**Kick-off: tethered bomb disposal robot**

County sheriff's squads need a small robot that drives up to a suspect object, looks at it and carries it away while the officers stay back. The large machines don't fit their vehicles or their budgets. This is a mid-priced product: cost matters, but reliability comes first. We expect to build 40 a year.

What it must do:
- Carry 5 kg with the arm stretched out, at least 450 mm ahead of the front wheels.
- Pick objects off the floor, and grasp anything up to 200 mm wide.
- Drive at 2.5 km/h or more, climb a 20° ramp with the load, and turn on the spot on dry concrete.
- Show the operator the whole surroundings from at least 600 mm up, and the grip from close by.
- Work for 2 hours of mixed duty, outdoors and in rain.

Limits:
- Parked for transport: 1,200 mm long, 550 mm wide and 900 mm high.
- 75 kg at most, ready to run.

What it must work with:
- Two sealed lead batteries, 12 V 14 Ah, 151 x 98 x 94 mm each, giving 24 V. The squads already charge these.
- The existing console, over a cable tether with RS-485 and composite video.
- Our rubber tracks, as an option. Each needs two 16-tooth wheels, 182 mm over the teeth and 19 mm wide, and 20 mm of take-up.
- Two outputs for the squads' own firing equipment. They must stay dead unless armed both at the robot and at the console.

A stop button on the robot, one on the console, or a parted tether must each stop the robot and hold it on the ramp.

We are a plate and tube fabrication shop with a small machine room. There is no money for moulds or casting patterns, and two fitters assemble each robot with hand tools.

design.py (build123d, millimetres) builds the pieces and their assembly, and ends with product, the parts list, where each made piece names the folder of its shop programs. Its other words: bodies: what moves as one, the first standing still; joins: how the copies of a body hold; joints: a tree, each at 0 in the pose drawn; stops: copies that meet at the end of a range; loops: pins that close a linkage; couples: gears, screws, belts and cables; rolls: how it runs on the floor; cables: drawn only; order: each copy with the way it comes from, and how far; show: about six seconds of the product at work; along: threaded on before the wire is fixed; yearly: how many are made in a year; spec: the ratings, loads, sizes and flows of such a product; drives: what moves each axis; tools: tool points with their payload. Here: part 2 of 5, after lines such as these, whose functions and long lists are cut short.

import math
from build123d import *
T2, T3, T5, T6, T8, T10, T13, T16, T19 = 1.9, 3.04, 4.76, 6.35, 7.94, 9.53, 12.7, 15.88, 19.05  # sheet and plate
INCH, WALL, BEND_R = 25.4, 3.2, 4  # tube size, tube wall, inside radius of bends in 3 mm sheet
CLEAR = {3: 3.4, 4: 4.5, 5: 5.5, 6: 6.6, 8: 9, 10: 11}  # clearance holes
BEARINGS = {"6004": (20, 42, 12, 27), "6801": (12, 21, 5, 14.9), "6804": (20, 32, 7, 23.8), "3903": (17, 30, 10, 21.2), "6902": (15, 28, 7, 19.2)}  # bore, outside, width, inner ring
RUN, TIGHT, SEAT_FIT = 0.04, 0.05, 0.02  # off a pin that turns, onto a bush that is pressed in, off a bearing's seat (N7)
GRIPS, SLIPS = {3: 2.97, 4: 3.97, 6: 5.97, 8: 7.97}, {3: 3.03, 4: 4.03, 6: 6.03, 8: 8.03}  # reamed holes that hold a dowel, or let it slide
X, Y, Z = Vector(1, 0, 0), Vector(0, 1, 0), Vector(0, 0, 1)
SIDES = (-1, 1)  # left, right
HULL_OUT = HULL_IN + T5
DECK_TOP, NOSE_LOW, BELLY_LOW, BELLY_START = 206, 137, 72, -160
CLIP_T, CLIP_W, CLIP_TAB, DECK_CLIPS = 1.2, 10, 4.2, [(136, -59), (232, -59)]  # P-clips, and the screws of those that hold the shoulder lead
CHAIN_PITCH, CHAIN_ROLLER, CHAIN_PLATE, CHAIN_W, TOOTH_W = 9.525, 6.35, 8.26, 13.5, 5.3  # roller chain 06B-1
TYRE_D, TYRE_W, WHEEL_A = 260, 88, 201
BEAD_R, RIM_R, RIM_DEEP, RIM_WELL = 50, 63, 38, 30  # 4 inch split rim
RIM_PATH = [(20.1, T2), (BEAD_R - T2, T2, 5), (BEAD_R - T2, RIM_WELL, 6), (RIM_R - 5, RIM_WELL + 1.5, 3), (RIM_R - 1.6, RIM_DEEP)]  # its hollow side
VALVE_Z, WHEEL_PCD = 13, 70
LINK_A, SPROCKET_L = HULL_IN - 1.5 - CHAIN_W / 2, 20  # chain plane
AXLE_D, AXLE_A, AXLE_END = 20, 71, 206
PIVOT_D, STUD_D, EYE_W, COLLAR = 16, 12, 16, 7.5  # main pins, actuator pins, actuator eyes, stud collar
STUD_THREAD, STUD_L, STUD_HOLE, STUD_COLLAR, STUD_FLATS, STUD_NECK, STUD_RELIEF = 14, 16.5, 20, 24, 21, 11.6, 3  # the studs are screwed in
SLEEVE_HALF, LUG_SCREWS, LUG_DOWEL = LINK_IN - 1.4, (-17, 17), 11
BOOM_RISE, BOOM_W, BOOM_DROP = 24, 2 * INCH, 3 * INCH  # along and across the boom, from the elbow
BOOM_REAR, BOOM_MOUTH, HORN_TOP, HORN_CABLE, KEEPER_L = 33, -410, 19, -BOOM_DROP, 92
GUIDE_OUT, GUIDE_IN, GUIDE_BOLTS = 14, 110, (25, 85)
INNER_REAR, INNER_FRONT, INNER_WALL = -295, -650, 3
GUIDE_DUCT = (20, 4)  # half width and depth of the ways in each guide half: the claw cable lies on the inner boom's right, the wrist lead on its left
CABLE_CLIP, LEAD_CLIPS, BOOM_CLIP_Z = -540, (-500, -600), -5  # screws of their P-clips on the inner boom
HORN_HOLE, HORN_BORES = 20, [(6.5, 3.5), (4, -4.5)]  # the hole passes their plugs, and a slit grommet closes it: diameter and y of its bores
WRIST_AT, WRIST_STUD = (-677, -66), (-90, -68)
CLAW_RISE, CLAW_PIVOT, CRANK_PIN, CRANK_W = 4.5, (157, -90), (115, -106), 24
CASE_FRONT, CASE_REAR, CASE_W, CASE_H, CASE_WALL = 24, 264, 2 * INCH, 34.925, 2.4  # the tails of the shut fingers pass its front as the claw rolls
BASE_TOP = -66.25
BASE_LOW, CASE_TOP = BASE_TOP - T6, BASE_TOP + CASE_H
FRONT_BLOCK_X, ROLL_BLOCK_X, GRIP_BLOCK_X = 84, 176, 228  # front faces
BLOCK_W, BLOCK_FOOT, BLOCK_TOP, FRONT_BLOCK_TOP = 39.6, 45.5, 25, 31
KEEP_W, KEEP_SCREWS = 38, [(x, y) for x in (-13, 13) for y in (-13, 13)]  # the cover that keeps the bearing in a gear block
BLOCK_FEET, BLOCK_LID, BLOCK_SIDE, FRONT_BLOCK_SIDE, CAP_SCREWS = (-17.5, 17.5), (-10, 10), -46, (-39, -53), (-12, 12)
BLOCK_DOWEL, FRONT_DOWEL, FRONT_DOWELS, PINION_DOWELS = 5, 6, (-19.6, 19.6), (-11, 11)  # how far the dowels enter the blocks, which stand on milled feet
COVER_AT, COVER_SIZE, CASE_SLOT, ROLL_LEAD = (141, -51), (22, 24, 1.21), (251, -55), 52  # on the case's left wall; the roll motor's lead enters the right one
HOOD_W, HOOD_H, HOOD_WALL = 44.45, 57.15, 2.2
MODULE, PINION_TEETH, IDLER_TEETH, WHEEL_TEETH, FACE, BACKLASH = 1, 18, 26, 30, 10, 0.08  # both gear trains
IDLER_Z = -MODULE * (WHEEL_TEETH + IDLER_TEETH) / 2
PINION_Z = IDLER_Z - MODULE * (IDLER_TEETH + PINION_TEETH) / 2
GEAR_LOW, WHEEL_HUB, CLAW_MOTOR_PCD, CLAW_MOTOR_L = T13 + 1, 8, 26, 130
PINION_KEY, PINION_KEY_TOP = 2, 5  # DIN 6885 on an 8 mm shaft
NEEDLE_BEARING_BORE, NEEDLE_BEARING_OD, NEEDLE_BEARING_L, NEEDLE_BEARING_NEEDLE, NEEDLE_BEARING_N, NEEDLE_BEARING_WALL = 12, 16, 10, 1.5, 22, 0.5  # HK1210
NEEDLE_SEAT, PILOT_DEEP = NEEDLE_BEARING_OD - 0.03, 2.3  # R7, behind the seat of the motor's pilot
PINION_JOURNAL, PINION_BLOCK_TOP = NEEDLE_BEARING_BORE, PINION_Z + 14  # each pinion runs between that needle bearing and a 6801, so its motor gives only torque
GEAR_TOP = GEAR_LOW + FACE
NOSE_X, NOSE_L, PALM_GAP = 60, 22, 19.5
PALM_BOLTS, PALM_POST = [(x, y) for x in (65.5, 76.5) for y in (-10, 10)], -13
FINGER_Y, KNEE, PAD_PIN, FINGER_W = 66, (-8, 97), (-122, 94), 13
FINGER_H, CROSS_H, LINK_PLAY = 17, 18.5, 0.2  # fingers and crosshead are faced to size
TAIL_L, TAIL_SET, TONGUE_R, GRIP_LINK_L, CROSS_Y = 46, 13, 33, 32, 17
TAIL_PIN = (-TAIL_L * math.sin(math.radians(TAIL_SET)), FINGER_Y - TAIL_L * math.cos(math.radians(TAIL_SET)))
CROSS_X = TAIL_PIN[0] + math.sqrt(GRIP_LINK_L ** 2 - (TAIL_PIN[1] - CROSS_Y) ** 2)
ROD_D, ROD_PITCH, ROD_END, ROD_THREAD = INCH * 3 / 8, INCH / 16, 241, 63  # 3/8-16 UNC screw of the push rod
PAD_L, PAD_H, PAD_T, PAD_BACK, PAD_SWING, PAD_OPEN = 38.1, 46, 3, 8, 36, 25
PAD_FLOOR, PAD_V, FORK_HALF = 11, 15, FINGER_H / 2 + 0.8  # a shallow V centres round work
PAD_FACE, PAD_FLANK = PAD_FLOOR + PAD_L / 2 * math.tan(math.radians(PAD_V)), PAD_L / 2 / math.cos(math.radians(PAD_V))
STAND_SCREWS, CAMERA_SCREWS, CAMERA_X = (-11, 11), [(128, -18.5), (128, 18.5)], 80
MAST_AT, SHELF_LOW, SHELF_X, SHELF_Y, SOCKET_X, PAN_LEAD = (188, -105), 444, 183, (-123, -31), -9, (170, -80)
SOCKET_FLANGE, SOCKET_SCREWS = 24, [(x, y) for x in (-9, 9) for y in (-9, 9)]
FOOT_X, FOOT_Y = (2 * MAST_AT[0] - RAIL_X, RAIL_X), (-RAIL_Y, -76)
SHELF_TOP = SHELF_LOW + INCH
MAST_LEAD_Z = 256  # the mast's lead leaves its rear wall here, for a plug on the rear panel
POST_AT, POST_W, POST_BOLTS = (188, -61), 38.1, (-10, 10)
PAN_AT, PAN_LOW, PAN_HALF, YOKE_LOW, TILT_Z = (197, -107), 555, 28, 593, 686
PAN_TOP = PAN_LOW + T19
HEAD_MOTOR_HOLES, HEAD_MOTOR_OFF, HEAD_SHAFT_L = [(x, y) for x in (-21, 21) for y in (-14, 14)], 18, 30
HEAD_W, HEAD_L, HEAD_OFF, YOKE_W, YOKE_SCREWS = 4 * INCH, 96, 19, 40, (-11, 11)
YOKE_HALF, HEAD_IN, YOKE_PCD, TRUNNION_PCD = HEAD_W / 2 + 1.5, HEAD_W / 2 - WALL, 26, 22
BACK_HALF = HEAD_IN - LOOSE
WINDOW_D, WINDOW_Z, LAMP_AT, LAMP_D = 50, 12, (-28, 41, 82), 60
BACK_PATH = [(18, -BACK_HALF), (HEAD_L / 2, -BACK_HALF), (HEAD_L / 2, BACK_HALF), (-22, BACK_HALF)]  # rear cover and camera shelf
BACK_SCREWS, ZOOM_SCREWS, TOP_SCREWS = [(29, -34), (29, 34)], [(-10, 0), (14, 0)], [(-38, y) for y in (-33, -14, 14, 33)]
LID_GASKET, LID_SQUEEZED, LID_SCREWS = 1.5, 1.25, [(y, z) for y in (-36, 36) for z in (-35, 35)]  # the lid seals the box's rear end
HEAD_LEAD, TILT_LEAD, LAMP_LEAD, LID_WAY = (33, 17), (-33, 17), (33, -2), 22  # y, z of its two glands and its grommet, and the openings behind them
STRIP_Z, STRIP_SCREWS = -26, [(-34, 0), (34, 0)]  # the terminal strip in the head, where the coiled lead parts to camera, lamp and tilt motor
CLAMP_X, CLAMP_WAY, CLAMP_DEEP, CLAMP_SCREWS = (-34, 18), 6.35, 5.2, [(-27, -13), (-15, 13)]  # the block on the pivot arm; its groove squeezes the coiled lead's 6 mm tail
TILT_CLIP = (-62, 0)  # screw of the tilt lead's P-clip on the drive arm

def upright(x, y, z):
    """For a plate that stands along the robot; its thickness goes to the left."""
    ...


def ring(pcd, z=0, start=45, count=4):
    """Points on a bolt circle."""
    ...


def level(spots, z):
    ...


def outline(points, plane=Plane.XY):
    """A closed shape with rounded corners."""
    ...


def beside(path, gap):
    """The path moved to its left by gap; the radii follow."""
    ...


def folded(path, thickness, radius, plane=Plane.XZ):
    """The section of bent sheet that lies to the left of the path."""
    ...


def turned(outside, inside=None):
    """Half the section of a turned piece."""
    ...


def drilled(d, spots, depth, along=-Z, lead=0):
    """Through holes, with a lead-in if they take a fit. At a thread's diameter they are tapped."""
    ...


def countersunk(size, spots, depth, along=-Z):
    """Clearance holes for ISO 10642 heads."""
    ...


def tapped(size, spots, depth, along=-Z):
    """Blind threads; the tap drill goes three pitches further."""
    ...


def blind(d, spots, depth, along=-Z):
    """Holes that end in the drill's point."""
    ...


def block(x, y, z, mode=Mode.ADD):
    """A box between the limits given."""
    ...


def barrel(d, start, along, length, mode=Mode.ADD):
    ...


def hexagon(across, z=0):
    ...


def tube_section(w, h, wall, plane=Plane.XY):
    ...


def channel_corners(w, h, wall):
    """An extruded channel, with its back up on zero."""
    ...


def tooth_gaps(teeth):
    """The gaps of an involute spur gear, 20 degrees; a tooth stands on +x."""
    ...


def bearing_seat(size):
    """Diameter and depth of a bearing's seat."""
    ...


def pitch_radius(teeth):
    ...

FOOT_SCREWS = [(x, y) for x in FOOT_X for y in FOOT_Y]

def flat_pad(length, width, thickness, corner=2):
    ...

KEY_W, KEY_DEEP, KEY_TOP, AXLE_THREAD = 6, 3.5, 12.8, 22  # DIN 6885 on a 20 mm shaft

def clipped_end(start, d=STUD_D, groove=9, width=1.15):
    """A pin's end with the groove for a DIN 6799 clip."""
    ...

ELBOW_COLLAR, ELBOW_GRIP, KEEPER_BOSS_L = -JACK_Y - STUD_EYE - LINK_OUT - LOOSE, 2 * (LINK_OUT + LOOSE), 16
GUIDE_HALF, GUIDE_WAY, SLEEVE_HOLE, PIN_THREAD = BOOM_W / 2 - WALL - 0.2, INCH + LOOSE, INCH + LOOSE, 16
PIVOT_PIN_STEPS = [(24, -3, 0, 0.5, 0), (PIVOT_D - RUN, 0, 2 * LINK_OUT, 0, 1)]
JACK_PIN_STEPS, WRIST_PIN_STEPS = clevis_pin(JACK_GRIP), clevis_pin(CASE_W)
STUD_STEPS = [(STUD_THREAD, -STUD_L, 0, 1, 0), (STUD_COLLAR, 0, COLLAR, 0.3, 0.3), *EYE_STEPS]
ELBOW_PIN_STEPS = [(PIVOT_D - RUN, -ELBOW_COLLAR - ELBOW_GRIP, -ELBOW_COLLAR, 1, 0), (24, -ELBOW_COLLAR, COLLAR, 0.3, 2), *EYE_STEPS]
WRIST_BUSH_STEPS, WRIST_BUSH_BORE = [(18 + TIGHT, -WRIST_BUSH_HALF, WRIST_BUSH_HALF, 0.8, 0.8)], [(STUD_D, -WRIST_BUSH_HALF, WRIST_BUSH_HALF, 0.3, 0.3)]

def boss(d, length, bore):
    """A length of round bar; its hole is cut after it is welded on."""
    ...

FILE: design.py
def make_stud_boss():
    """Goes through both walls of the boom tube, for the wrist actuator's stud."""
    with BuildPart() as bar:
        barrel(INCH, (0, 0, 0), -Z, T8 + BOOM_W + 4)
        tapped(STUD_THREAD, [(0, 0, 0)], STUD_HOLE)
    return bar.part


def make_keeper_boss():
    return boss(T13, KEEPER_BOSS_L, 6)


def make_elbow_sleeve():
    with BuildPart() as sleeve:
        add(boss(INCH, 2 * SLEEVE_HALF, PIVOT_D))
        drilled(CLEAR[6], [(INCH / 2, 0, SLEEVE_HALF)], INCH / 2, -X)  # for the hand screw that locks the pin to the boom
    return sleeve.part


def pin(steps, thread=None):
    with BuildPart() as bar:
        revolve(turned(steps), Axis.Z)
        if thread:
            tapped(thread, [(0, 0, steps[-1][2])], PIN_THREAD)
    return bar.part


def make_pivot_pin():
    return pin(PIVOT_PIN_STEPS, 6)


def make_actuator_pin():
    return pin(JACK_PIN_STEPS)


def make_wrist_pin():
    return pin(WRIST_PIN_STEPS)


def make_elbow_pin():
    """Its left end carries the shoulder actuator's eye."""
    with BuildPart() as bar:
        add(pin(ELBOW_PIN_STEPS))
        tapped(6, [(0, 0, ELBOW_PIN_STEPS[0][1])], PIN_THREAD, Z)
    return bar.part


def make_actuator_stud():
    with BuildPart() as stud:
        add(pin(STUD_STEPS))
        with Locations((0, 0, -STUD_RELIEF / 2)):  # the thread's relief has a full radius
            Torus((STUD_NECK + STUD_RELIEF) / 2, STUD_RELIEF / 2, mode=Mode.SUBTRACT)
        for s in SIDES:  # for the spanner
            block((s * STUD_FLATS / 2, s * STUD_COLLAR), (-10, 10), (0, COLLAR), Mode.SUBTRACT)
    return stud.part


def make_boom_tube():
    """Mitred to the horn. Its x is the boom's, its axis is z = 0."""
    half = BOOM_W / 2
    with BuildPart() as tube:
        extrude(tube_section(BOOM_W, BOOM_W, WALL, Plane.YZ.offset(BOOM_MOUTH)), BOOM_REAR - BOOM_MOUTH)
        split(bisect_by=Plane((BOOM_REAR - half, 0, 0), z_dir=(-1, 0, -1)))
        drilled(CLEAR[6], [(BOOM_MOUTH + x, 0, half) for x in GUIDE_BOLTS], BOOM_W)
        drilled(SLEEVE_HOLE, [(WRIST_STUD[0], -half, WRIST_STUD[1] + BOOM_DROP)], BOOM_W, Y)
        drilled(4, [(BOOM_REAR - 10, 0, -half)], WALL, Z)  # drain
    return tube.part


def make_horn():
    """Stands on the boom's rear end; its axis is z, the elbow lies at z = 0."""
    half = BOOM_W / 2
    with BuildPart() as horn:
        extrude(tube_section(BOOM_W, BOOM_W, WALL, Plane.XY.offset(HORN_TOP)), -(HORN_TOP + BOOM_DROP + half))
        split(bisect_by=Plane((0, 0, -BOOM_DROP), z_dir=(1, 0, 1)))
        drilled(SLEEVE_HOLE, [(half - BOOM_REAR, -half, 0)], BOOM_W, Y)
        drilled(HORN_HOLE, [(half, 0, HORN_CABLE)], WALL, -X)  # claw cable and wrist lead
        drilled(CLEAR[6], [(half, 0, 0)], WALL, -X)
    return horn.part


def make_horn_cap():
    return flat_pad(BOOM_W - 1, BOOM_W - 1, T3, 1)


def make_boom_guide():
    """One of two halves that hold the inner boom in the boom tube; z = 0 is their parting."""
    with BuildPart() as guide:
        block((-GUIDE_OUT, 0), (-BOOM_W / 2, BOOM_W / 2), (0, BOOM_W / 2))
        block((0, GUIDE_IN), (-GUIDE_HALF, GUIDE_HALF), (0, GUIDE_HALF))
        block((-GUIDE_OUT, GUIDE_IN), (-GUIDE_WAY / 2, GUIDE_WAY / 2), (0, INCH / 2), Mode.SUBTRACT)
        block((-GUIDE_OUT, GUIDE_IN), (-GUIDE_DUCT[0], GUIDE_DUCT[0]), (0, GUIDE_DUCT[1]), Mode.SUBTRACT)
        drilled(CLEAR[6], [(x, 0, GUIDE_HALF) for x in GUIDE_BOLTS], GUIDE_HALF)
    return guide.part


def make_inner_boom():
    with BuildPart() as tube:
        extrude(tube_section(INCH, INCH, INNER_WALL, Plane.YZ.offset(INNER_FRONT)), INNER_REAR - INNER_FRONT)
        drilled(CLEAR[6], [(BOOM_MOUTH + x, 0, INCH / 2) for x in GUIDE_BOLTS], INCH)
        drilled(4, [(CABLE_CLIP, INCH / 2, BOOM_CLIP_Z)], INNER_WALL, -Y)
        drilled(4, [(x, -INCH / 2, BOOM_CLIP_Z) for x in LEAD_CLIPS], INNER_WALL, Y)
    return tube.part


def make_boom_tip():
    """The wrist's axis is its origin; its tang is welded into the inner boom."""
    mouth, axis, tang = INNER_FRONT - WRIST_AT[0], -BOOM_DROP - WRIST_AT[1], INCH / 2 - INNER_WALL - 0.25
    with BuildPart() as tip:
        extrude(outline([(mouth, axis + INCH / 2), (8, 14, 13), (-14, 14, 13), (-14, -9, 13), (10, axis - INCH / 2, 10), (mouth, axis - INCH / 2), (mouth, axis - tang),
                         (mouth + 35, axis - tang, 2), (mouth + 35, axis + tang, 2), (mouth, axis + tang)]), T19)
        drilled(18, [(0, 0, T19)], T19, lead=0.5)
    return tip.part


def make_wrist_bush():
    with BuildPart() as bush:
        revolve(turned(WRIST_BUSH_STEPS, WRIST_BUSH_BORE), Axis.Z)
    return bush.part


# ---------------------------------------------------------------- claw
WHEEL_END = GEAR_TOP + WHEEL_HUB
JOURNAL, SHAFT_FLAT, FLAT_LIP = BEARINGS["3903"][0], 7.7, 1.2  # both gear wheels sit on it, with two set screws on flats between lips
SPINDLE_STEPS = [(36, NOSE_X, NOSE_X + NOSE_L, 1, 0.5), (23.5, NOSE_X + NOSE_L, FRONT_BLOCK_X), (20, FRONT_BLOCK_X, FRONT_BLOCK_X + 8), (19.8, FRONT_BLOCK_X + 8, ROLL_BLOCK_X, 0, 0.3),
                 (JOURNAL, ROLL_BLOCK_X, ROLL_BLOCK_X + WHEEL_END, 0, 0.5)]
SPINDLE_BORE = [(9.7, NOSE_X, 130, 0.5, 0), (10.5, 130, ROLL_BLOCK_X + WHEEL_END, 0, 0.5)]  # only its front half guides the push rod
NUT_STEPS, NUT_BORE = [(21, -22, 0, 1, 0), (JOURNAL, 0, WHEEL_END, 0, 0.5)], [(11, -22, 4, 0.5, 0), (ROD_D, 4, WHEEL_END)]
ROD_STEPS = [(ROD_D, CROSS_X - 7, ROD_END, 0.5, 1.2)]
PINION_BLOCK_X = (ROLL_BLOCK_X + GRIP_BLOCK_X + T13) / 2  # its middle; it stands between both trains
NEEDLE_LOW, PINION_SEAT = T13 - 0.2 - NEEDLE_BEARING_L, PINION_BLOCK_X - T16 / 2 - ROLL_BLOCK_X
PINION_END = PINION_SEAT + BEARINGS["6801"][2] + 0.6
PINION_STEPS = [(PINION_JOURNAL, NEEDLE_LOW, GEAR_LOW, 0.6, 0), (MODULE * (PINION_TEETH + 2), GEAR_LOW, GEAR_TOP), (14.5, GEAR_TOP, PINION_SEAT), (PINION_JOURNAL + 0.01, PINION_SEAT, PINION_END, 0, 0.5)]  # h6 and k6
PINION_BORE = [(8.03, NEEDLE_LOW, PINION_END, 0.3, 0.3)]
IDLER_GEAR_STEPS, IDLER_GEAR_BORE = [(15, T13 + 0.15, GEAR_LOW), (MODULE * (IDLER_TEETH + 2), GEAR_LOW, GEAR_TOP)], [(10, T13 + 0.15, GEAR_TOP, 0.3, 0.3)]
IDLER_CLIP = GEAR_TOP + 0.15  # groove for a DIN 6799 clip 6
IDLER_PIN_STEPS = [(11.6, -1.5, 0, 0.3, 0), (10.03, 0, T13, 0, 0.8), (8 - 0.02, T13, IDLER_CLIP), (6, IDLER_CLIP, IDLER_CLIP + 0.75), (8 - 0.02, IDLER_CLIP + 0.75, IDLER_CLIP + 2.2, 0, 0.3)]
WHEEL_STEPS = [(21, BEARINGS["3903"][2], GEAR_LOW, 0.3, 0), (MODULE * (WHEEL_TEETH + 2), GEAR_LOW, GEAR_TOP), (27, GEAR_TOP, WHEEL_END, 0, 0.3)]
WHEEL_BORE = [(JOURNAL + 0.02, BEARINGS["3903"][2], WHEEL_END, 0.3, 0.3)]
BLOCKS_X = (ROLL_BLOCK_X + T13 / 2, GRIP_BLOCK_X + T13 / 2)
BASE_SCREWS = [(x, y) for x in BLOCKS_X for y in BLOCK_FEET] + [(CASE_FRONT + T10 / 2, y) for y in CAP_SCREWS] + [(PINION_BLOCK_X, y) for y in BLOCK_FEET]
CASE_SCREWS = [(x, BLOCK_SIDE) for x in BLOCKS_X] + [(FRONT_BLOCK_X + T13 / 2, z) for z in FRONT_BLOCK_SIDE]
CASE_WINDOWS = [(FRONT_BLOCK_X - 1.5, FRONT_BLOCK_X + T13 + 1.5), (ROLL_BLOCK_X - 5.5, CASE_REAR + 6)]  # the grip train slides in from the rear
WINDOW_HALF, WINDOW_R, FORK_L, CROSS_NECK = BLOCK_W / 2 + 1, 3, 22, CROSS_Y - 8.5
FRONT_SEAT = (BEARINGS["6804"][1] + 0.03, BEARINGS["6804"][2])  # the bearing slides in on its spindle, with retaining compound
GEAR_SEAT, FRONT_PASSAGE, GEAR_PASSAGE, MOTOR_PILOT = bearing_seat("3903"), 28, 26, 16
FRONT_PINS, PINION_PINS = [(FRONT_BLOCK_X + T13 / 2, y) for y in FRONT_DOWELS], [(PINION_BLOCK_X, y) for y in PINION_DOWELS]
PINION_BEARING_SEAT, PINION_PASSAGE = (BEARINGS["6801"][1] + 0.03, BEARINGS["6801"][2] + 0.2), 19  # with retaining compound, too
PAD_GRIP, PAD_BUSH_L = 2 * (FORK_HALF + T5), 15
PAD_PIN_STEPS = [(10.5, -3, 0, 1, 0), (6 - RUN, 0, PAD_GRIP + 0.2), *clipped_end(PAD_GRIP + 0.2, 6, 4, 0.75)]


def tongue_cuts(height):
    return (0, (height - T6) / 2), ((height + T6) / 2, height)


def make_claw_base():
    with BuildPart() as base:
        with BuildSketch():
            with Locations(((CASE_FRONT + CASE_REAR) / 2, 0)):
                RectangleRounded(CASE_REAR - CASE_FRONT, CASE_W, 1)
        extrude(amount=T6)
        countersunk(4, level(BASE_SCREWS, 0), T6, Z)
        drilled(GRIPS[4], [(x, 0, T6) for x in BLOCKS_X], T6)
        blind(GRIPS[3], level(FRONT_PINS + PINION_PINS, T6), 4.7)
    return base.part


def make_wrist_lug():
    (x, z), (pin_x, pin_z) = CLAW_PIVOT, CRANK_PIN
    with BuildPart() as lug:
        extrude(outline([(52, BASE_LOW), (52, BASE_LOW - 6, 3), (pin_x - 4, pin_z - 15, 12), (x + 14, z - 11, 13), (x + 14, BASE_LOW)]), T10)
        drilled(STUD_D, [(x, z, T10)], T10)
        drilled(STUD_THREAD, [(pin_x, pin_z, T10)], T10)
    return lug.part


def make_wrist_crank():
    x, z = CRANK_PIN
    with BuildPart() as crank:
        extrude(outline([(x - CRANK_W / 2, -42, 1.5), (x - CRANK_W / 2, z - 14, 6), (x + CRANK_W / 2, z - 14, 6), (x + CRANK_W / 2, -42, 1.5)]), T8)
        drilled(STUD_THREAD, [(x, z, T8)], T8)
    return crank.part


def block_outline(top, low=BASE_TOP):
    """A bearing block's face: x is up, the claw's axis is the origin."""
    half = [(low, BLOCK_FOOT / 2, 0), (CASE_TOP - CASE_WALL - 0.3, BLOCK_FOOT / 2, 0.5), (CASE_TOP - CASE_WALL - 0.3, BLOCK_W / 2, 0), (top, BLOCK_W / 2, 1)]
    return outline(half + [(x, -y, r) for x, y, r in half[::-1]])


def front_block_arch():
    """The front block straddles the roll motor"""
    return outline([(BASE_LOW, -16.5), (PINION_Z + 16.5, -16.5, 16.5), (PINION_Z + 16.5, 16.5, 16.5), (BASE_LOW, 16.5)])


def make_front_block():
    with BuildPart() as front:
        extrude(block_outline(FRONT_BLOCK_TOP), T13)
        extrude(front_block_arch(), T13, mode=Mode.SUBTRACT)
        drilled(FRONT_SEAT[0], [(0, 0, 0)], FRONT_SEAT[1], Z, lead=0.5)
        drilled(FRONT_PASSAGE, [(0, 0, 0)], T13, Z)
        tapped(4, [(FRONT_BLOCK_TOP, y, T13 / 2) for y in STAND_SCREWS], 11, -X)
        blind(SLIPS[3], [(BASE_TOP, y, T13 / 2) for y in FRONT_DOWELS], FRONT_DOWEL + 0.7, X)
        for s in SIDES:
            drilled(4, [(x, s * BLOCK_FOOT / 2, T13 / 2) for x in FRONT_BLOCK_SIDE], 16, -s * Y)
    return front.part


def make_gear_block():
    """Carries a motor on its face z = 0, an idler and a bearing; the motor's pilot and the needle bearing share a bore. One for roll, one for grip."""
    with BuildPart() as gear_block:
        extrude(block_outline(BLOCK_TOP), T13)
        drilled(GEAR_SEAT[0], [(0, 0, 0)], GEAR_SEAT[1], Z, lead=0.5)
        drilled(GEAR_PASSAGE, [(0, 0, 0)], T13, Z)
        drilled(NEEDLE_SEAT, [(PINION_Z, 0, 0)], T13, Z)
        drilled(MOTOR_PILOT, [(PINION_Z, 0, 0)], PILOT_DEEP, Z, lead=0.5)
        drilled(10, [(IDLER_Z, 0, 0)], T13, Z, lead=0.3)
        tapped(3, level(KEEP_SCREWS, 0), 7, Z)
        countersunk(3, [(PINION_Z + x, y, T13) for x, y, _ in ring(CLAW_MOTOR_PCD)], T13)
        tapped(4, [(BASE_TOP, y, T13 / 2) for y in BLOCK_FEET], 11, X)
        blind(SLIPS[4], [(BASE_TOP, 0, T13 / 2)], BLOCK_DOWEL + 0.7, X)
        tapped(4, [(BLOCK_TOP, y, T13 / 2) for y in BLOCK_LID], 7, -X)
        for s in SIDES:
            tapped(4, [(BLOCK_SIDE, s * BLOCK_FOOT / 2, T13 / 2)], 7, -s * Y)
    return gear_block.part


def make_bearing_cover():
    """Bears on the whole face of the outer ring, and takes the push rod's thrust when the claw opens."""
    with BuildPart() as cover:
        add(flat_pad(KEEP_W, KEEP_W, T3, 4))
        drilled(GEAR_PASSAGE, [(0, 0, T3)], T3)
        drilled(CLEAR[3], level(KEEP_SCREWS, T3), T3)
    return cover.part


def pinion_block_outline(low=BASE_TOP):
    return outline([(low, -BLOCK_FOOT / 2), (PINION_BLOCK_TOP, -BLOCK_FOOT / 2, 6), (PINION_BLOCK_TOP, BLOCK_FOOT / 2, 6), (low, BLOCK_FOOT / 2)])


def make_pinion_block():
    """Carries the far end of both pinions"""
    with BuildPart() as pinion_block:
        extrude(pinion_block_outline(), T16)
        for z, inward in ((0, Z), (T16, -Z)):
            drilled(PINION_BEARING_SEAT[0], [(PINION_Z, 0, z)], PINION_BEARING_SEAT[1], inward, lead=0.5)
        drilled(PINION_PASSAGE, [(PINION_Z, 0, T16)], T16)
        tapped(4, [(BASE_TOP, y, T16 / 2) for y in BLOCK_FEET], 11, X)
        blind(SLIPS[3], [(BASE_TOP, y, T16 / 2) for y in PINION_DOWELS], FRONT_DOWEL + 0.7, X)
    return pinion_block.part


def make_case_cap():
    with BuildPart() as cap:
        with BuildSketch():
            with Locations((0, 16.1)):
                RectangleRounded(BLOCK_FOOT, 32.2, 1)
        extrude(amount=T10)
        tapped(4, [(x, 0, T10 / 2) for x in CAP_SCREWS], 11, Y)
    return cap.part


def make_claw_case():
    with BuildPart() as case:
        extrude(outline(channel_corners(CASE_W, CASE_H, CASE_WALL), Plane.YZ.offset(CASE_FRONT)), CASE_REAR - CASE_FRONT)
        with BuildSketch():
            for start, end in CASE_WINDOWS:
                with Locations(((start + end) / 2, 0)):
                    RectangleRounded(end - start, 2 * WINDOW_HALF, WINDOW_R)
        extrude(amount=-CASE_WALL, mode=Mode.SUBTRACT)
        drilled(CLEAR[4], [(x, -CASE_W / 2, z - CASE_TOP) for x, z in CASE_SCREWS], CASE_W, Y)
        drilled(8, [(ROLL_LEAD, CASE_W / 2, PINION_Z - CASE_TOP)], CASE_WALL, -Y)
        extrude(case_slot(), -CASE_WALL, mode=Mode.SUBTRACT)
    return case.part


def case_slot():
    """Lets water out of the case's rear end."""
    with BuildSketch(Plane.XZ.offset(CASE_W / 2)) as shape:
        with Locations((CASE_SLOT[0], CASE_SLOT[1] - CASE_TOP)):
            SlotOverall(11, 4.5, rotation=90)
    return shape.sketch


def make_case_cover():
    return flat_pad(*COVER_SIZE, 1)


def make_gear_hood():
    """Covers both trains and takes the grip's thrust between the gear blocks."""
    with BuildPart() as hood:
        extrude(outline(channel_corners(HOOD_W, HOOD_H, HOOD_WALL), Plane.YZ.offset(ROLL_BLOCK_X)), GRIP_BLOCK_X + T13 - ROLL_BLOCK_X)
        drilled(CLEAR[4], [(x, y, 0) for x in BLOCKS_X for y in BLOCK_LID], HOOD_WALL)
    return hood.part


def spur_gear(steps, bore, teeth, set_screws=()):
    with BuildPart() as gear:
        revolve(turned(steps, bore), Axis.Z)
        extrude(Pos(0, 0, GEAR_LOW) * Sketch(tooth_gaps(teeth)), FACE + 1, dir=Z, mode=Mode.SUBTRACT)
        d, start, end = steps[-1][:3]
        for size, side in set_screws:
            drilled(size, [side * d / 2 + Z * (start + end) / 2], d / 2, -side)
    return gear.part


def make_motor_pinion():
    """Slides on the motor's keyed shaft."""
    with BuildPart() as pinion:
        add(spur_gear(PINION_STEPS, PINION_BORE, PINION_TEETH))
        block((0, PINION_KEY_TOP), (-PINION_KEY / 2, PINION_KEY / 2), (NEEDLE_LOW, PINION_END), Mode.SUBTRACT)
    return pinion.part


def make_idler_gear():
    return spur_gear(IDLER_GEAR_STEPS, IDLER_GEAR_BORE, IDLER_TEETH)


def make_gear_wheel():
    return spur_gear(WHEEL_STEPS, WHEEL_BORE, WHEEL_TEETH, [(5, X), (5, Y)])


def make_idler_gear_axle():
    return pin(IDLER_PIN_STEPS)


def flats(end):
    """Under the hub of a gear wheel that ends there."""
    span = (end - WHEEL_HUB + FLAT_LIP, end - FLAT_LIP)
    block((SHAFT_FLAT, 10), (-5, 5), span, Mode.SUBTRACT)
    block((-5, 5), (SHAFT_FLAT, 10), span, Mode.SUBTRACT)


def make_roll_spindle():
    """Its z is the claw's x, its x is up."""
    with BuildPart() as spindle:
        revolve(turned(SPINDLE_STEPS, SPINDLE_BORE), Axis.Z)
        for s in SIDES:  # seats of the palm plates
            block((s * PALM_GAP / 2, s * 20), (-20, 20), (NOSE_X, NOSE_X + NOSE_L), Mode.SUBTRACT)
        flats(ROLL_BLOCK_X + WHEEL_END)
        drilled(CLEAR[4], [(PALM_GAP / 2, y, x) for x, y in PALM_BOLTS], PALM_GAP, -X)
    return spindle.part


def make_grip_nut():
    with BuildPart() as nut:
        revolve(turned(NUT_STEPS, NUT_BORE), Axis.Z)
        flats(WHEEL_END)
    return nut.part


def make_push_rod():
    with BuildPart() as rod:
        revolve(turned(ROD_STEPS), Axis.Z)
        drilled(GRIPS[4], [(5, 0, CROSS_X)], 10, -X)
    return rod.part


def crosshead_outline():
    with BuildSketch() as shape:
        SlotCenterToCenter(2 * CROSS_Y, 14, rotation=90)
    return shape.sketch


def make_crosshead():
    with BuildPart() as head:
        extrude(crosshead_outline(), CROSS_H)
        for s in SIDES:  # tongues for the links
            for z in tongue_cuts(CROSS_H):
                block((-8, 8), (s * CROSS_NECK, s * 30), z, Mode.SUBTRACT)
        drilled(SLIPS[6], [(0, s * CROSS_Y, CROSS_H) for s in SIDES], CROSS_H)
        drilled(9.6, [(-7, 0, CROSS_H / 2)], 14, X)
        drilled(GRIPS[4], [(0, 0, CROSS_H)], CROSS_H)
    return head.part


def make_grip_link():
    with BuildPart() as link:
        with BuildSketch():
            SlotCenterPoint((GRIP_LINK_L / 2, 0), (GRIP_LINK_L, 0), 12)
        extrude(amount=T5)
        drilled(GRIPS[6], [(0, 0, T5), (GRIP_LINK_L, 0, T5)], T5)
    return link.part


def make_palm_plate():
    with BuildPart() as palm:
        half = [(-26, 30, 8), (-11, 40, 10), (-11, FINGER_Y + 11, 10), (11, FINGER_Y + 11, 10), (11, 25, 6), (NOSE_X - 4, 23, 10), (NOSE_X + 2, 16, 5), (NOSE_X + NOSE_L, 16, 2)]
        extrude(outline(half + [(x, -y, r) for x, y, r in half[::-1]]), T5)
        drilled(8, [(0, s * FINGER_Y, T5) for s in SIDES], T5)
        drilled(CLEAR[4], level(PALM_BOLTS, T5), T5)
        drilled(CLEAR[6], [(PALM_POST, 0, T5)], T5)
    return palm.part


def finger_outline():
    """The right finger, about its pivot: tail, crank and bar. Two facets at the tip stop the pad, one each way."""
    half = FINGER_W / 2
    (tail_x, tail_y), (knee_x, knee_y), (tip_x, tip_y) = [(x, y - FINGER_Y) for x, y in (TAIL_PIN, KNEE, PAD_PIN)]
    facet = lambda swing, y: (tip_x + (PAD_BACK + y * math.cos(math.radians(swing))) / math.sin(math.radians(swing)), tip_y + y)
    tip = [(facet(-PAD_SWING, -1)[0], tip_y + half, 4), facet(-PAD_SWING, -1), facet(-PAD_SWING, -half), facet(PAD_OPEN, -half), (*facet(PAD_OPEN, 2.5), 4)]
    with BuildSketch() as shape:
        add(outline([(10, 0), (knee_x + half, knee_y + half, 8), (tip_x + 26, tip_y + half + 3, 30), *tip, (tip_x + 48, tip_y + 2 - half, 20),
                     (knee_x - 10, knee_y - half - 2, 6), (-10, 0), (tail_x - 6.3, tail_y + 1.5), (tail_x + 6.3, tail_y - 1.5)]))
        Circle(10.5)
        with Locations((tail_x, tail_y)):
            Circle(6.6)
    return shape.sketch


def make_finger():
    with BuildPart() as finger:
        extrude(finger_outline(), FINGER_H)
        for z in tongue_cuts(FINGER_H):  # tongue for the links
            block((-30, 30), (-60, -TONGUE_R), z, Mode.SUBTRACT)
        drilled(10, [(0, 0, FINGER_H)], FINGER_H, lead=0.5)
        drilled(SLIPS[6], [(TAIL_PIN[0], TAIL_PIN[1] - FINGER_Y, FINGER_H)], FINGER_H)
        drilled(8, [(PAD_PIN[0], PAD_PIN[1] - FINGER_Y, FINGER_H)], FINGER_H, lead=0.3)
        drilled(5, [(KNEE[0], KNEE[1] - FINGER_Y, FINGER_H)], FINGER_H)  # takes a tool's clamp
    return finger.part


def make_pad_holder():
    """A plate with a fork that swivels on the finger's tip; its pin is the z axis."""
    with BuildPart() as holder:
        extrude(outline([(-PAD_L / 2, -PAD_BACK), (-PAD_L / 2, -PAD_FACE), (0, -PAD_FLOOR), (PAD_L / 2, -PAD_FACE), (PAD_L / 2, -PAD_BACK)]), PAD_H / 2, both=True)
        for s in SIDES:
            block((-FORK_L / 2, FORK_L / 2), (-PAD_BACK, PAD_BACK), (s * FORK_HALF, s * (FORK_HALF + T5)))
        drilled(6, [(0, 0, PAD_GRIP / 2)], PAD_GRIP)
    return holder.part


def make_pad_pin():
    return pin(PAD_PIN_STEPS)


def make_grip_pad():
    """One on each flank of the V."""
    return flat_pad(18, PAD_H - 2, PAD_T)


def make_camera_stand():
    with BuildPart() as stand:
        extrude(outline([(CAMERA_X - 2, -24, 3), (CAMERA_X + 57, -24, 5), (CAMERA_X + 57, 24, 5), (CAMERA_X - 2, 24, 3)]), T6)
        countersunk(4, [(FRONT_BLOCK_X + T13 / 2, y, T6) for y in STAND_SCREWS], T6)
        drilled(4, level(CAMERA_SCREWS, T6), T6)
    return stand.part


# ---------------------------------------------------------------- mast and head
PAN_SEAT = PAN_TOP - 2 * BEARINGS["6902"][2]
PAN_SPINDLE_STEPS = [(15, PAN_SEAT - 3, PAN_SEAT - 1.1, 0.5, 0), (14.3, PAN_SEAT - 1.1, PAN_SEAT), (15, PAN_SEAT, PAN_TOP), (19, PAN_TOP, PAN_TOP + 1), (36, PAN_TOP + 1, YOKE_LOW, 0.5, 0.5)]
PAN_SPINDLE_BORE = [(10, PAN_SEAT - 3, YOKE_LOW, 0.4, 0.4)]
PAN_SET_Z, PAN_PASSAGE = PAN_TOP + 7, 24
TRUNNION_STEPS, TRUNNION_BORE = [(30, 0, 14, 0.5, 0.5)], [(10, 0, 14, 0.5, 0.5)]
TILT_PIN_STEPS = [(18, -3, 0, 0.8, 0), (10 - 0.02, 0, 25, 0, 0.8)]


def make_mast_foot():
    with BuildPart() as foot:
        extrude(outline([(x, y, 3) for x, y in ((FOOT_X[0] - 8, -HULL_OUT), (FOOT_X[1] + 8, -HULL_OUT), (FOOT_X[1] + 8, FOOT_Y[1] + 8), (FOOT_X[0] - 8, FOOT_Y[1] + 8))]), T6)
        drilled(CLEAR[5], level(FOOT_SCREWS, T6), T6)
    return foot.part


def make_mast():
    with BuildPart() as mast:
        extrude(tube_section(INCH, INCH, INNER_WALL), SHELF_LOW - DECK_TOP - T6)
        drilled(4, [(INCH / 2, 0, 7)], INNER_WALL, -X)  # drain
        drilled(10, [(INCH / 2, 0, MAST_LEAD_Z - DECK_TOP - T6)], INNER_WALL, -X)
    return mast.part


def make_shelf():
    with BuildPart() as shelf:
        extrude(tube_section(2 * INCH, INCH, WALL, Plane.XZ.offset(-SHELF_Y[0])), SHELF_Y[1] - SHELF_Y[0], dir=Y)
        drilled(16, [(MAST_AT[0] - SHELF_X, MAST_AT[1], -INCH / 2)], WALL, Z)
        drilled(6, [(PAN_LEAD[0] - SHELF_X, PAN_LEAD[1], INCH / 2)], WALL)
    return shelf.part


def make_shelf_cap():
    return flat_pad(2 * INCH, INCH, T5, 1)


def make_socket_cap():
    with BuildPart() as cap:
        add(make_shelf_cap())
        drilled(16.2, [(SOCKET_X, 0, T5)], T5)
        drilled(3, [(SOCKET_X + x, y, T5) for x, y in SOCKET_SCREWS], T5)
    return cap.part


def make_pan_post():
    with BuildPart() as post:
        block((-POST_W / 2, POST_W / 2), (-T19 / 2, T19 / 2), (SHELF_TOP, PAN_LOW))
        tapped(6, [(x, 0, PAN_LOW) for x in POST_BOLTS], 13)
    return post.part


def pan_block_outline():
    far = POST_AT[1] - PAN_AT[1] + T19 / 2
    return outline([(-PAN_HALF, -PAN_HALF, 4), (PAN_HALF, -PAN_HALF, 4), (PAN_HALF, far, 4), (-PAN_HALF, far, 4)])


def make_pan_block():
    with BuildPart() as pan:
        extrude(pan_block_outline(), T19)
        drilled(bearing_seat("6902")[0], [(0, 0, T19)], PAN_TOP - PAN_SEAT, lead=0.5)
        drilled(PAN_PASSAGE, [(0, 0, T19)], T19)
        drilled(CLEAR[4], level(HEAD_MOTOR_HOLES, T19), T19)
        drilled(CLEAR[6], [(POST_AT[0] + x - PAN_AT[0], POST_AT[1] - PAN_AT[1], T19) for x in POST_BOLTS], T19)
    return pan.part


def make_pan_spindle():
    with BuildPart() as spindle:
        revolve(turned(PAN_SPINDLE_STEPS, PAN_SPINDLE_BORE), Axis.Z)
        tapped(4, ring(YOKE_PCD, YOKE_LOW), 9)
        drilled(5, [(18, 0, PAN_SET_Z)], 18, -X)
    return spindle.part


def yoke_base_outline(skim=0):
    with BuildSketch() as shape:
        with Locations((0, HEAD_OFF)):
            Rectangle(YOKE_W, 2 * (YOKE_HALF + skim))
    return shape.sketch


def make_yoke_base():
    with BuildPart() as base:
        extrude(yoke_base_outline(), T13)
        countersunk(4, ring(YOKE_PCD, T13), T13)
        for s in SIDES:
            tapped(4, [(x, HEAD_OFF + s * YOKE_HALF, T13 / 2) for x in YOKE_SCREWS], 11, -s * Y)
    return base.part

def yoke_arm(top, motor):
    """Its z points to the head, its x up; the tilt axis is its origin."""
    low = YOKE_LOW - TILT_Z
    with BuildPart() as arm:
        extrude(outline([(low, -YOKE_W / 2), (top, -YOKE_W / 2, 4), (top, YOKE_W / 2, 4), (low, YOKE_W / 2)]), T6)
        drilled(12, [(0, 0, T6)], T6, lead=0.5)
        drilled(CLEAR[4], [(low + T13 / 2, y, T6) for y in YOKE_SCREWS], T6)
        if motor:
            countersunk(4, level(HEAD_MOTOR_HOLES, T6), T6)
        drilled(4, level([TILT_CLIP] if motor else CLAMP_SCREWS, T6), T6)
    return arm.part


def make_drive_arm():
    return yoke_arm(29, True)


def make_pivot_arm():
    return yoke_arm(CLAMP_X[1], False)


def clamp_way():
    """In from below, and out to the rear."""
    return Edge.make_circle(YOKE_W / 2, Plane((CLAMP_X[0], -YOKE_W / 2, T10)), -10, 100)


def clamp_pocket():
    """Over the tilt pin's head."""
    with BuildSketch(Plane.XY.offset(T10)) as shape:
        RectangleRounded(20, 20, 4)
    return shape.sketch


def make_lead_clamp():
    """Its top lies on the pivot arm. It takes the coiled lead's pull."""
    with BuildPart() as clamp:
        extrude(outline([(CLAMP_X[0], -YOKE_W / 2, 2), (CLAMP_X[1], -YOKE_W / 2, 4), (CLAMP_X[1], YOKE_W / 2, 4), (CLAMP_X[0], YOKE_W / 2, 2)]), T10)
        extrude(clamp_pocket(), -CLAMP_DEEP, mode=Mode.SUBTRACT)
        with BuildSketch(Plane(clamp_way().arc_center)):
            Circle((YOKE_W + CLAMP_WAY) / 2)
            Circle((YOKE_W - CLAMP_WAY) / 2, mode=Mode.SUBTRACT)
        extrude(amount=-CLAMP_DEEP, mode=Mode.SUBTRACT)
        countersunk(4, level(CLAMP_SCREWS, 0), T10, Z)
    return clamp.part


def make_head_box():
    with BuildPart() as box:
        extrude(tube_section(HEAD_W, HEAD_W, WALL, Plane.YZ), HEAD_L / 2, both=True)
        drilled(10.5, [(0, -HEAD_W / 2, 0)], HEAD_W, Y)
        for s in SIDES:
            countersunk(3, [(x, s * HEAD_W / 2, z) for x, z, _ in ring(TRUNNION_PCD)], WALL, -s * Y)
        drilled(CLEAR[3], level(BACK_SCREWS, HEAD_W / 2), HEAD_W)
        drilled(3, level(TOP_SCREWS, HEAD_W / 2), WALL)  # for a sun shade
    return box.part


def make_head_front():
    with BuildPart() as front:
        with BuildSketch():
            RectangleRounded(HEAD_W, HEAD_W, 1.5)
            with Locations((0, WINDOW_Z)):
                Circle(WINDOW_D / 2, mode=Mode.SUBTRACT)
        extrude(amount=T3)
    return front.part


def make_window():
    with BuildPart() as window:
        barrel(WINDOW_D + 14, (0, 0, 0), Z, 3)
    return window.part


def make_head_back():
    with BuildPart() as back:
        extrude(folded(BACK_PATH, T3, BEND_R), BACK_HALF, both=True)
        drilled(3, level(BACK_SCREWS, BACK_HALF), 2 * BACK_HALF)
        countersunk(3, level(ZOOM_SCREWS, BACK_HALF), T3)
        drilled(4, [(HEAD_L / 2, y, z) for y, z in LID_SCREWS], T3, -X)
        drilled(3, [(HEAD_L / 2, y, STRIP_Z) for y, _ in STRIP_SCREWS], T3, -X)
        extrude(Plane.YZ.offset(HEAD_L / 2) * lid_ways(), -T3, mode=Mode.SUBTRACT)
    return back.part


def lid_ways():
    with BuildSketch() as shape:
        SlotCenterPoint([(a + b) / 2 for a, b in zip(HEAD_LEAD, LAMP_LEAD)], LAMP_LEAD, LID_WAY)
        with Locations(TILT_LEAD):
            Circle(LID_WAY / 2)
    return shape.sketch


def make_head_gasket():
    with BuildPart() as gasket:
        add(flat_pad(HEAD_W, HEAD_W, LID_GASKET, 1.5))
        extrude(lid_ways(), LID_GASKET, dir=Z, mode=Mode.SUBTRACT)
        drilled(CLEAR[4], level(LID_SCREWS, LID_GASKET), LID_GASKET)
    return gasket.part


def make_head_lid():
    with BuildPart() as lid:
        add(flat_pad(HEAD_W, HEAD_W, T3, 1.5))
        for d, spots in ((CLEAR[4], LID_SCREWS), (12.2, [HEAD_LEAD, TILT_LEAD]), (6, [LAMP_LEAD])):
            drilled(d, level(spots, T3), T3)
    return lid.part


def make_trunnion():
    with BuildPart() as trunnion:
        revolve(turned(TRUNNION_STEPS, TRUNNION_BORE), Axis.Z)
        drilled(3, ring(TRUNNION_PCD, 14), 14)
        drilled(5, [(15, 0, 7)], 15, -X)
    return trunnion.part


def make_tilt_pin():
    return pin(TILT_PIN_STEPS)


def make_lamp_bracket():
    x, _, z = LAMP_AT
    with BuildPart() as bracket:
        extrude(outline([(x - 13, HEAD_W / 2), (x + 17, HEAD_W / 2), (x + 11, z + 14, 8), (x - 11, z + 14, 8)]), T6)
        drilled(CLEAR[6], [(x, z, T6)], T6)
    return bracket.part


# ---------------------------------------------------------------- bought: fasteners and bearings
KEYS = {3: 2, 4: 2.5, 5: 3, 6: 4, 8: 5}  # hexagon sockets of button and countersunk heads
CAP_HEADS = {3: (5.5, 2.5), 4: (7, 3), 5: (8.5, 4), 6: (10, 5), 8: (13, 6)}  # ISO 4762: head, key
NUTS = {4: (7, 3.2, 5), 5: (8, 4.7, 6.4), 6: (10, 5.2, 7), 8: (13, 6.8, 9.2), 10: (16, 8.4, 11.4)}  # ISO 10511: flats, hexagon, height
SHOULDER_HEADS = {8: (6, 11, 13, 5.5), 10: (8, 13, 16, 7)}  # ISO 7379: thread, its length, head, its height


def lathed(outside, inside=None):
    with BuildPart() as piece:
        revolve(turned(outside, inside), Axis.Z)
    return piece.part


def make_ring(bore, outside, width):
    """Washers, plain bushes and spacers."""
    return lathed([(outside, 0, width)], [(bore, 0, width)])


def socketed(d, length, head, key, top, deep):
    with BuildPart() as screw:
        revolve(outline([(0, -length), (0.4 * d, -length), (d / 2, 0.1 * d - length), *head, (0, top)], Plane.XZ), Axis.Z)
        extrude(hexagon(key, top), -deep, mode=Mode.SUBTRACT)
    return screw.part


def make_cap_screw(d, length):
    head, key = CAP_HEADS[d]
    return socketed(d, length, [(d / 2, 0), (head / 2, 0), (head / 2, 0.9 * d), (head / 2 - 0.1 * d, d)], key, d, 0.55 * d)


def make_button_screw(d, length):
    r, top = min(0.95 * d, 5.25), 0.55 * d
    return socketed(d, length, [(d / 2, 0), (r, 0), (r, 0.1 * d), (0.75 * r, 0.38 * d), (0.45 * d, top)], KEYS[d], top, 0.35 * d)


def make_flat_screw(d, length):
    return socketed(d, length, [(d / 2, -0.62 * d), (1.12 * d, 0)], KEYS[d], 0, 0.4 * d)


def make_set_screw(d, length):
    return socketed(d, length, [(d / 2, 0)], d / 2, 0, 0.4 * length)


def make_shoulder_screw(d, length):
    thread, long, head, high = SHOULDER_HEADS[d]
    return socketed(thread, long, [(thread / 2, 0), (d / 2 - 0.02, 0), (d / 2 - 0.02, length), (head / 2, length), (head / 2, length + high)], d / 2, length + high, 3)


def make_hex_bolt(d, length):
    with BuildPart() as bolt:
        revolve(turned([(d, -length, 0, 0.1 * d, 0)]), Axis.Z)
        extrude(hexagon(NUTS[d][0]), {5: 3.5, 6: 4, 8: 5.3}[d])
    return bolt.part


def make_nut(d, across, high, collar=0):
    with BuildPart() as nut:
        extrude(hexagon(across), high)
        if collar:
            barrel(0.92 * across, (0, 0, 0), Z, collar)
        drilled(d, [(0, 0, 0)], high + collar, Z)
    return nut.part


def make_lock_nut(d):
    return make_nut(d, *NUTS[d])


def make_dowel(d, length):
    return lathed([(d, 0, length, 0.4, 0.4)])


def make_clip(bore, outside, thickness, gap):
    with BuildPart() as clip:
        add(make_ring(bore, outside, thickness))
        block((0, outside), (-gap / 2, gap / 2), (0, thickness), Mode.SUBTRACT)
    return clip.part


def make_inner_ring(size):
    bore, _, width, ring_d = BEARINGS[size]
    return make_ring(bore, ring_d, width)


def make_outer_ring(size):
    _, outside, width, ring_d = BEARINGS[size]
    return lathed([(outside, 0, width)], [(outside - 4, 0, 0.3), (ring_d + 0.2, 0.3, width - 0.3), (outside - 4, width - 0.3, width)])


def make_needle_bearing_cup():
    with BuildPart() as cup:
        Cylinder(NEEDLE_BEARING_OD / 2, NEEDLE_BEARING_L)
        fillet(cup.edges().filter_by(GeomType.CIRCLE), 0.8 * NEEDLE_BEARING_WALL)  # drawn and rolled over
        Cylinder(NEEDLE_BEARING_OD / 2 - NEEDLE_BEARING_WALL, NEEDLE_BEARING_L - 2 * NEEDLE_BEARING_WALL, mode=Mode.SUBTRACT)
        Cylinder(NEEDLE_BEARING_BORE / 2 + 0.2 * NEEDLE_BEARING_NEEDLE, NEEDLE_BEARING_L, mode=Mode.SUBTRACT)  # the lips keep the cage in
    return Pos(0, 0, NEEDLE_BEARING_L / 2) * cup.part


def make_needle_bearing_needles():
    middle, room = (NEEDLE_BEARING_BORE + NEEDLE_BEARING_NEEDLE) / 2, NEEDLE_BEARING_L - 2 * NEEDLE_BEARING_WALL
    with BuildPart() as needles:
        Cylinder(middle + 0.25 * NEEDLE_BEARING_NEEDLE, room - 0.2)  # the cage
        Cylinder(middle - 0.2 * NEEDLE_BEARING_NEEDLE, room, mode=Mode.SUBTRACT)
        with PolarLocations(middle, NEEDLE_BEARING_N):
            Cylinder(NEEDLE_BEARING_NEEDLE / 2 - 0.01, room - 0.4 * NEEDLE_BEARING_NEEDLE - 0.6)
    return Pos(0, 0, NEEDLE_BEARING_L / 2) * needles.part


def make_flanged_bush(bore, length, flange):
    """The flange seats on z = 0 and the sleeve goes down."""
    return lathed([(bore + 2, 1 - length, 0), (flange, 0, 1)], [(bore + 0.03, 1 - length, 1)])


def make_shaft_seal():
    return lathed([(42, 0, 7)], [(37, 0, 2), (25, 2, 4), (27, 4, 7)])


def make_key(length):
    with BuildPart() as key:
        with BuildSketch(Plane.YZ.offset(AXLE_D / 2 - KEY_DEEP)):
            SlotOverall(length, KEY_W, rotation=90)
        extrude(amount=KEY_W)
    return key.part


def make_grommet(hole, panel, *cables):
    """Closes tight on each cable, given as (diameter, offset)."""
    with BuildPart() as grommet:
        revolve(turned([(hole + min(2.2, hole / 5), -panel - 2, -panel, 1, 0), (hole, -panel, 0), (hole + 5, 0, 2, 0, 0.8)]), Axis.Z)
        for d, offset in cables:
            drilled(d, [(offset, 0, 2)], panel + 4)
    return grommet.part


def clip_loop(d):
    """Where a P-clip holds its cable, from its screw."""
    return CLIP_TAB + CLIP_T + d / 2, CLIP_T + d / 2


def make_p_clip(d):
    """Its screw is the z axis, and the cable runs along y."""
    x, z = clip_loop(d)
    with BuildPart() as clip:
        block((-CLIP_W / 2, x), (-CLIP_W / 2, CLIP_W / 2), (0, 2 * CLIP_T))
        barrel(d + 2 * CLIP_T, (x, -CLIP_W / 2, z), Y, CLIP_W)
        drilled(d, [(x, -CLIP_W / 2, z)], CLIP_W, Y)
        drilled(CLEAR[4], [(0, 0, 0)], 2 * CLIP_T, Z)
    return clip.part


def make_cable_gland():
    with BuildPart() as gland:
        revolve(turned([(12, -8, 5.5), (16.8, 5.5, 17), (14, 17, 22, 0, 1)]), Axis.Z)
        extrude(hexagon(15), 3.5)
        drilled(7, [(0, 0, 22)], 30)
    return gland.part


def make_eye_bolt():
    with BuildPart() as bolt:
        revolve(turned([(8, -18, 0, 0.8, 0), (20, 0, 6, 0, 2)]), Axis.Z)
        with Locations(upright(0, 0, 18.5)):
            Torus(14, 4)
    return bolt.part


def make_hand_screw():
    with BuildPart() as screw:
        revolve(turned([(6, -KEEPER_L, 0, 0.6, 0), (11, 0, 14, 1, 1)]), Axis.Z)
        extrude(outline([(-20, 7, 3), (0, 4), (20, 7, 3), (20, 16, 3), (-20, 16, 3)], Plane.XZ), 3, both=True)
    return screw.part


# ---------------------------------------------------------------- bought: running gear
TYRE_HALF = [(BEAD_R, 19), *beside(RIM_PATH, -T2)[2:], (67, 40.5, 3), (80, 42.5), (80.5, 43.6), (91, 43.7), (92, 44.8, 1), (95, 44.8, 1), (96, 43.8), (104, TYRE_W / 2), (104.5, 43), (124, 41, 14), (TYRE_D / 2, 20, 30)]
TUBE_HALF = [(BEAD_R + 0.1, 16, 3), (63, 26, 8), (72, 36, 10), (119, 35, 14), (123, 14, 20)]
SPROCKET_HUB_Z = SPROCKET_L / 2


def both_halves(half):
    return [(r, -z, *rest) for r, z, *rest in half] + half[::-1]


def make_tyre():
    with BuildPart() as tyre:
        with BuildSketch(Plane.XZ):
            add(outline(both_halves(TYRE_HALF)))
            add(outline(both_halves([(BEAD_R - 1, 19), (56, 21), *((r - 0.2 * (r < 70) + 0.3 * (r > 70), z + 0.4, c) for r, z, c in TUBE_HALF[1:])])), mode=Mode.SUBTRACT)
            with Locations(*[(TYRE_D / 2 - 0.5 - 0.2 * max(abs(z) - 18, 0), z) for z in range(-25, 26, 10)]):
                Rectangle(5, 2, mode=Mode.SUBTRACT)  # grooves between the ribs
        revolve(axis=Axis.Z)
        notches = [outline([(113, s * 46), (114.5, s * 40), (124, s * 31), (133, s * 30), (133, s * 46)], Plane.XZ) for s in SIDES]
        add([Solid.extrude(Pos(0, -1.5, 0) * notch, 3 * Y).rotate(Axis.Z, angle) for notch in notches for angle in range(0, 360, 5)], mode=Mode.SUBTRACT)
    return tyre.part


def make_inner_tube():
    with BuildPart() as tube:
        revolve(outline(both_halves(TUBE_HALF), Plane.XZ), Axis.Z)
        barrel(7, (BEAD_R + 2, 0, VALVE_Z), -X, 15)  # bent valve
        barrel(6, (BEAD_R - 9.5, 0, VALVE_Z), Z, 19)
        revolve(outline(both_halves([(r + (1.5 if r < 70 else -1.5), z - 2, c) for r, z, c in TUBE_HALF]), Plane.XZ), Axis.Z, mode=Mode.SUBTRACT)
    return tube.part


def make_sprocket(teeth, bore, hub):
    """06B-1. A tooth gap and the keyway point along +x, the hub along +z."""
    pitch, seat, key = pitch_radius(teeth), 0.505 * CHAIN_ROLLER, KEY_W if bore == AXLE_D else 5
    with BuildPart() as sprocket:
        with BuildSketch(Plane.XY.offset(-TOOTH_W / 2)):
            Circle(pitch + 1.9)
            with PolarLocations(pitch, teeth):
                Circle(seat, mode=Mode.SUBTRACT)
                add(outline([(-1.5, -2.83), (3, -5), (3, 5), (-1.5, 2.83)]), mode=Mode.SUBTRACT)
        extrude(amount=TOOTH_W)
        barrel(hub, (0, 0, 0), Z, SPROCKET_L - TOOTH_W / 2)
        drilled(bore, [(0, 0, SPROCKET_L)], 2 * SPROCKET_L)
        block((0, KEY_TOP if bore == AXLE_D else 9.3), (-key / 2, key / 2), (-TOOTH_W, SPROCKET_L), Mode.SUBTRACT)
        drilled(6, [(0, hub / 2, SPROCKET_HUB_Z + 2)], hub, -Y)
    return sprocket.part


def make_chain(first, second, centres, pitches):
    """06B-1 round a sprocket at the origin and one at x = centres; a roller lies at each far end."""
    r1, r2 = pitch_radius(first), pitch_radius(second)
    lean = math.asin((r2 - r1) / centres)
    wrap, run = first * (0.25 - lean / 2 / math.pi), centres * math.cos(lean) / CHAIN_PITCH
    start, half = Vector(-r1 * math.sin(lean), r1 * math.cos(lean)), []
    for k in range(pitches // 2 + 1):
        if k <= wrap:
            half.append(Vector(-r1, 0).rotate(Axis.Z, -360 * k / first))
        elif k < wrap + run:
            half.append(start + Vector(math.cos(lean), math.sin(lean)) * (k - wrap) * CHAIN_PITCH)
        else:
            half.append(Vector(centres, 0) + Vector(r2, 0).rotate(Axis.Z, 360 * (pitches // 2 - k) / second))
    pins = half + [Vector(p.X, -p.Y) for p in half[-2:0:-1]]
    links = [Location((p + q) / 2, math.degrees(math.atan2(q.Y - p.Y, q.X - p.X))) for p, q in zip(pins, pins[1:] + pins[:1])]
    inner, outer = [SlotCenterToCenter(CHAIN_PITCH, high).face() for high in (CHAIN_PLATE, CHAIN_PLATE - 0.8)]
    with BuildPart() as chain:
        plates = [Solid.extrude(place * Pos(0, 0, s * start) * plate, s * thick * Z)
                  for places, plate, start, thick in ((links[::2], inner, 2.86, 1.44), (links[1::2], outer, 4.3, 1.1)) for place in places for s in SIDES]
        add(plates + [Solid.make_cylinder(CHAIN_ROLLER / 2, 2 * 2.86, Plane(p - 2.86 * Z)) for p in pins], clean=False)
    return chain.part
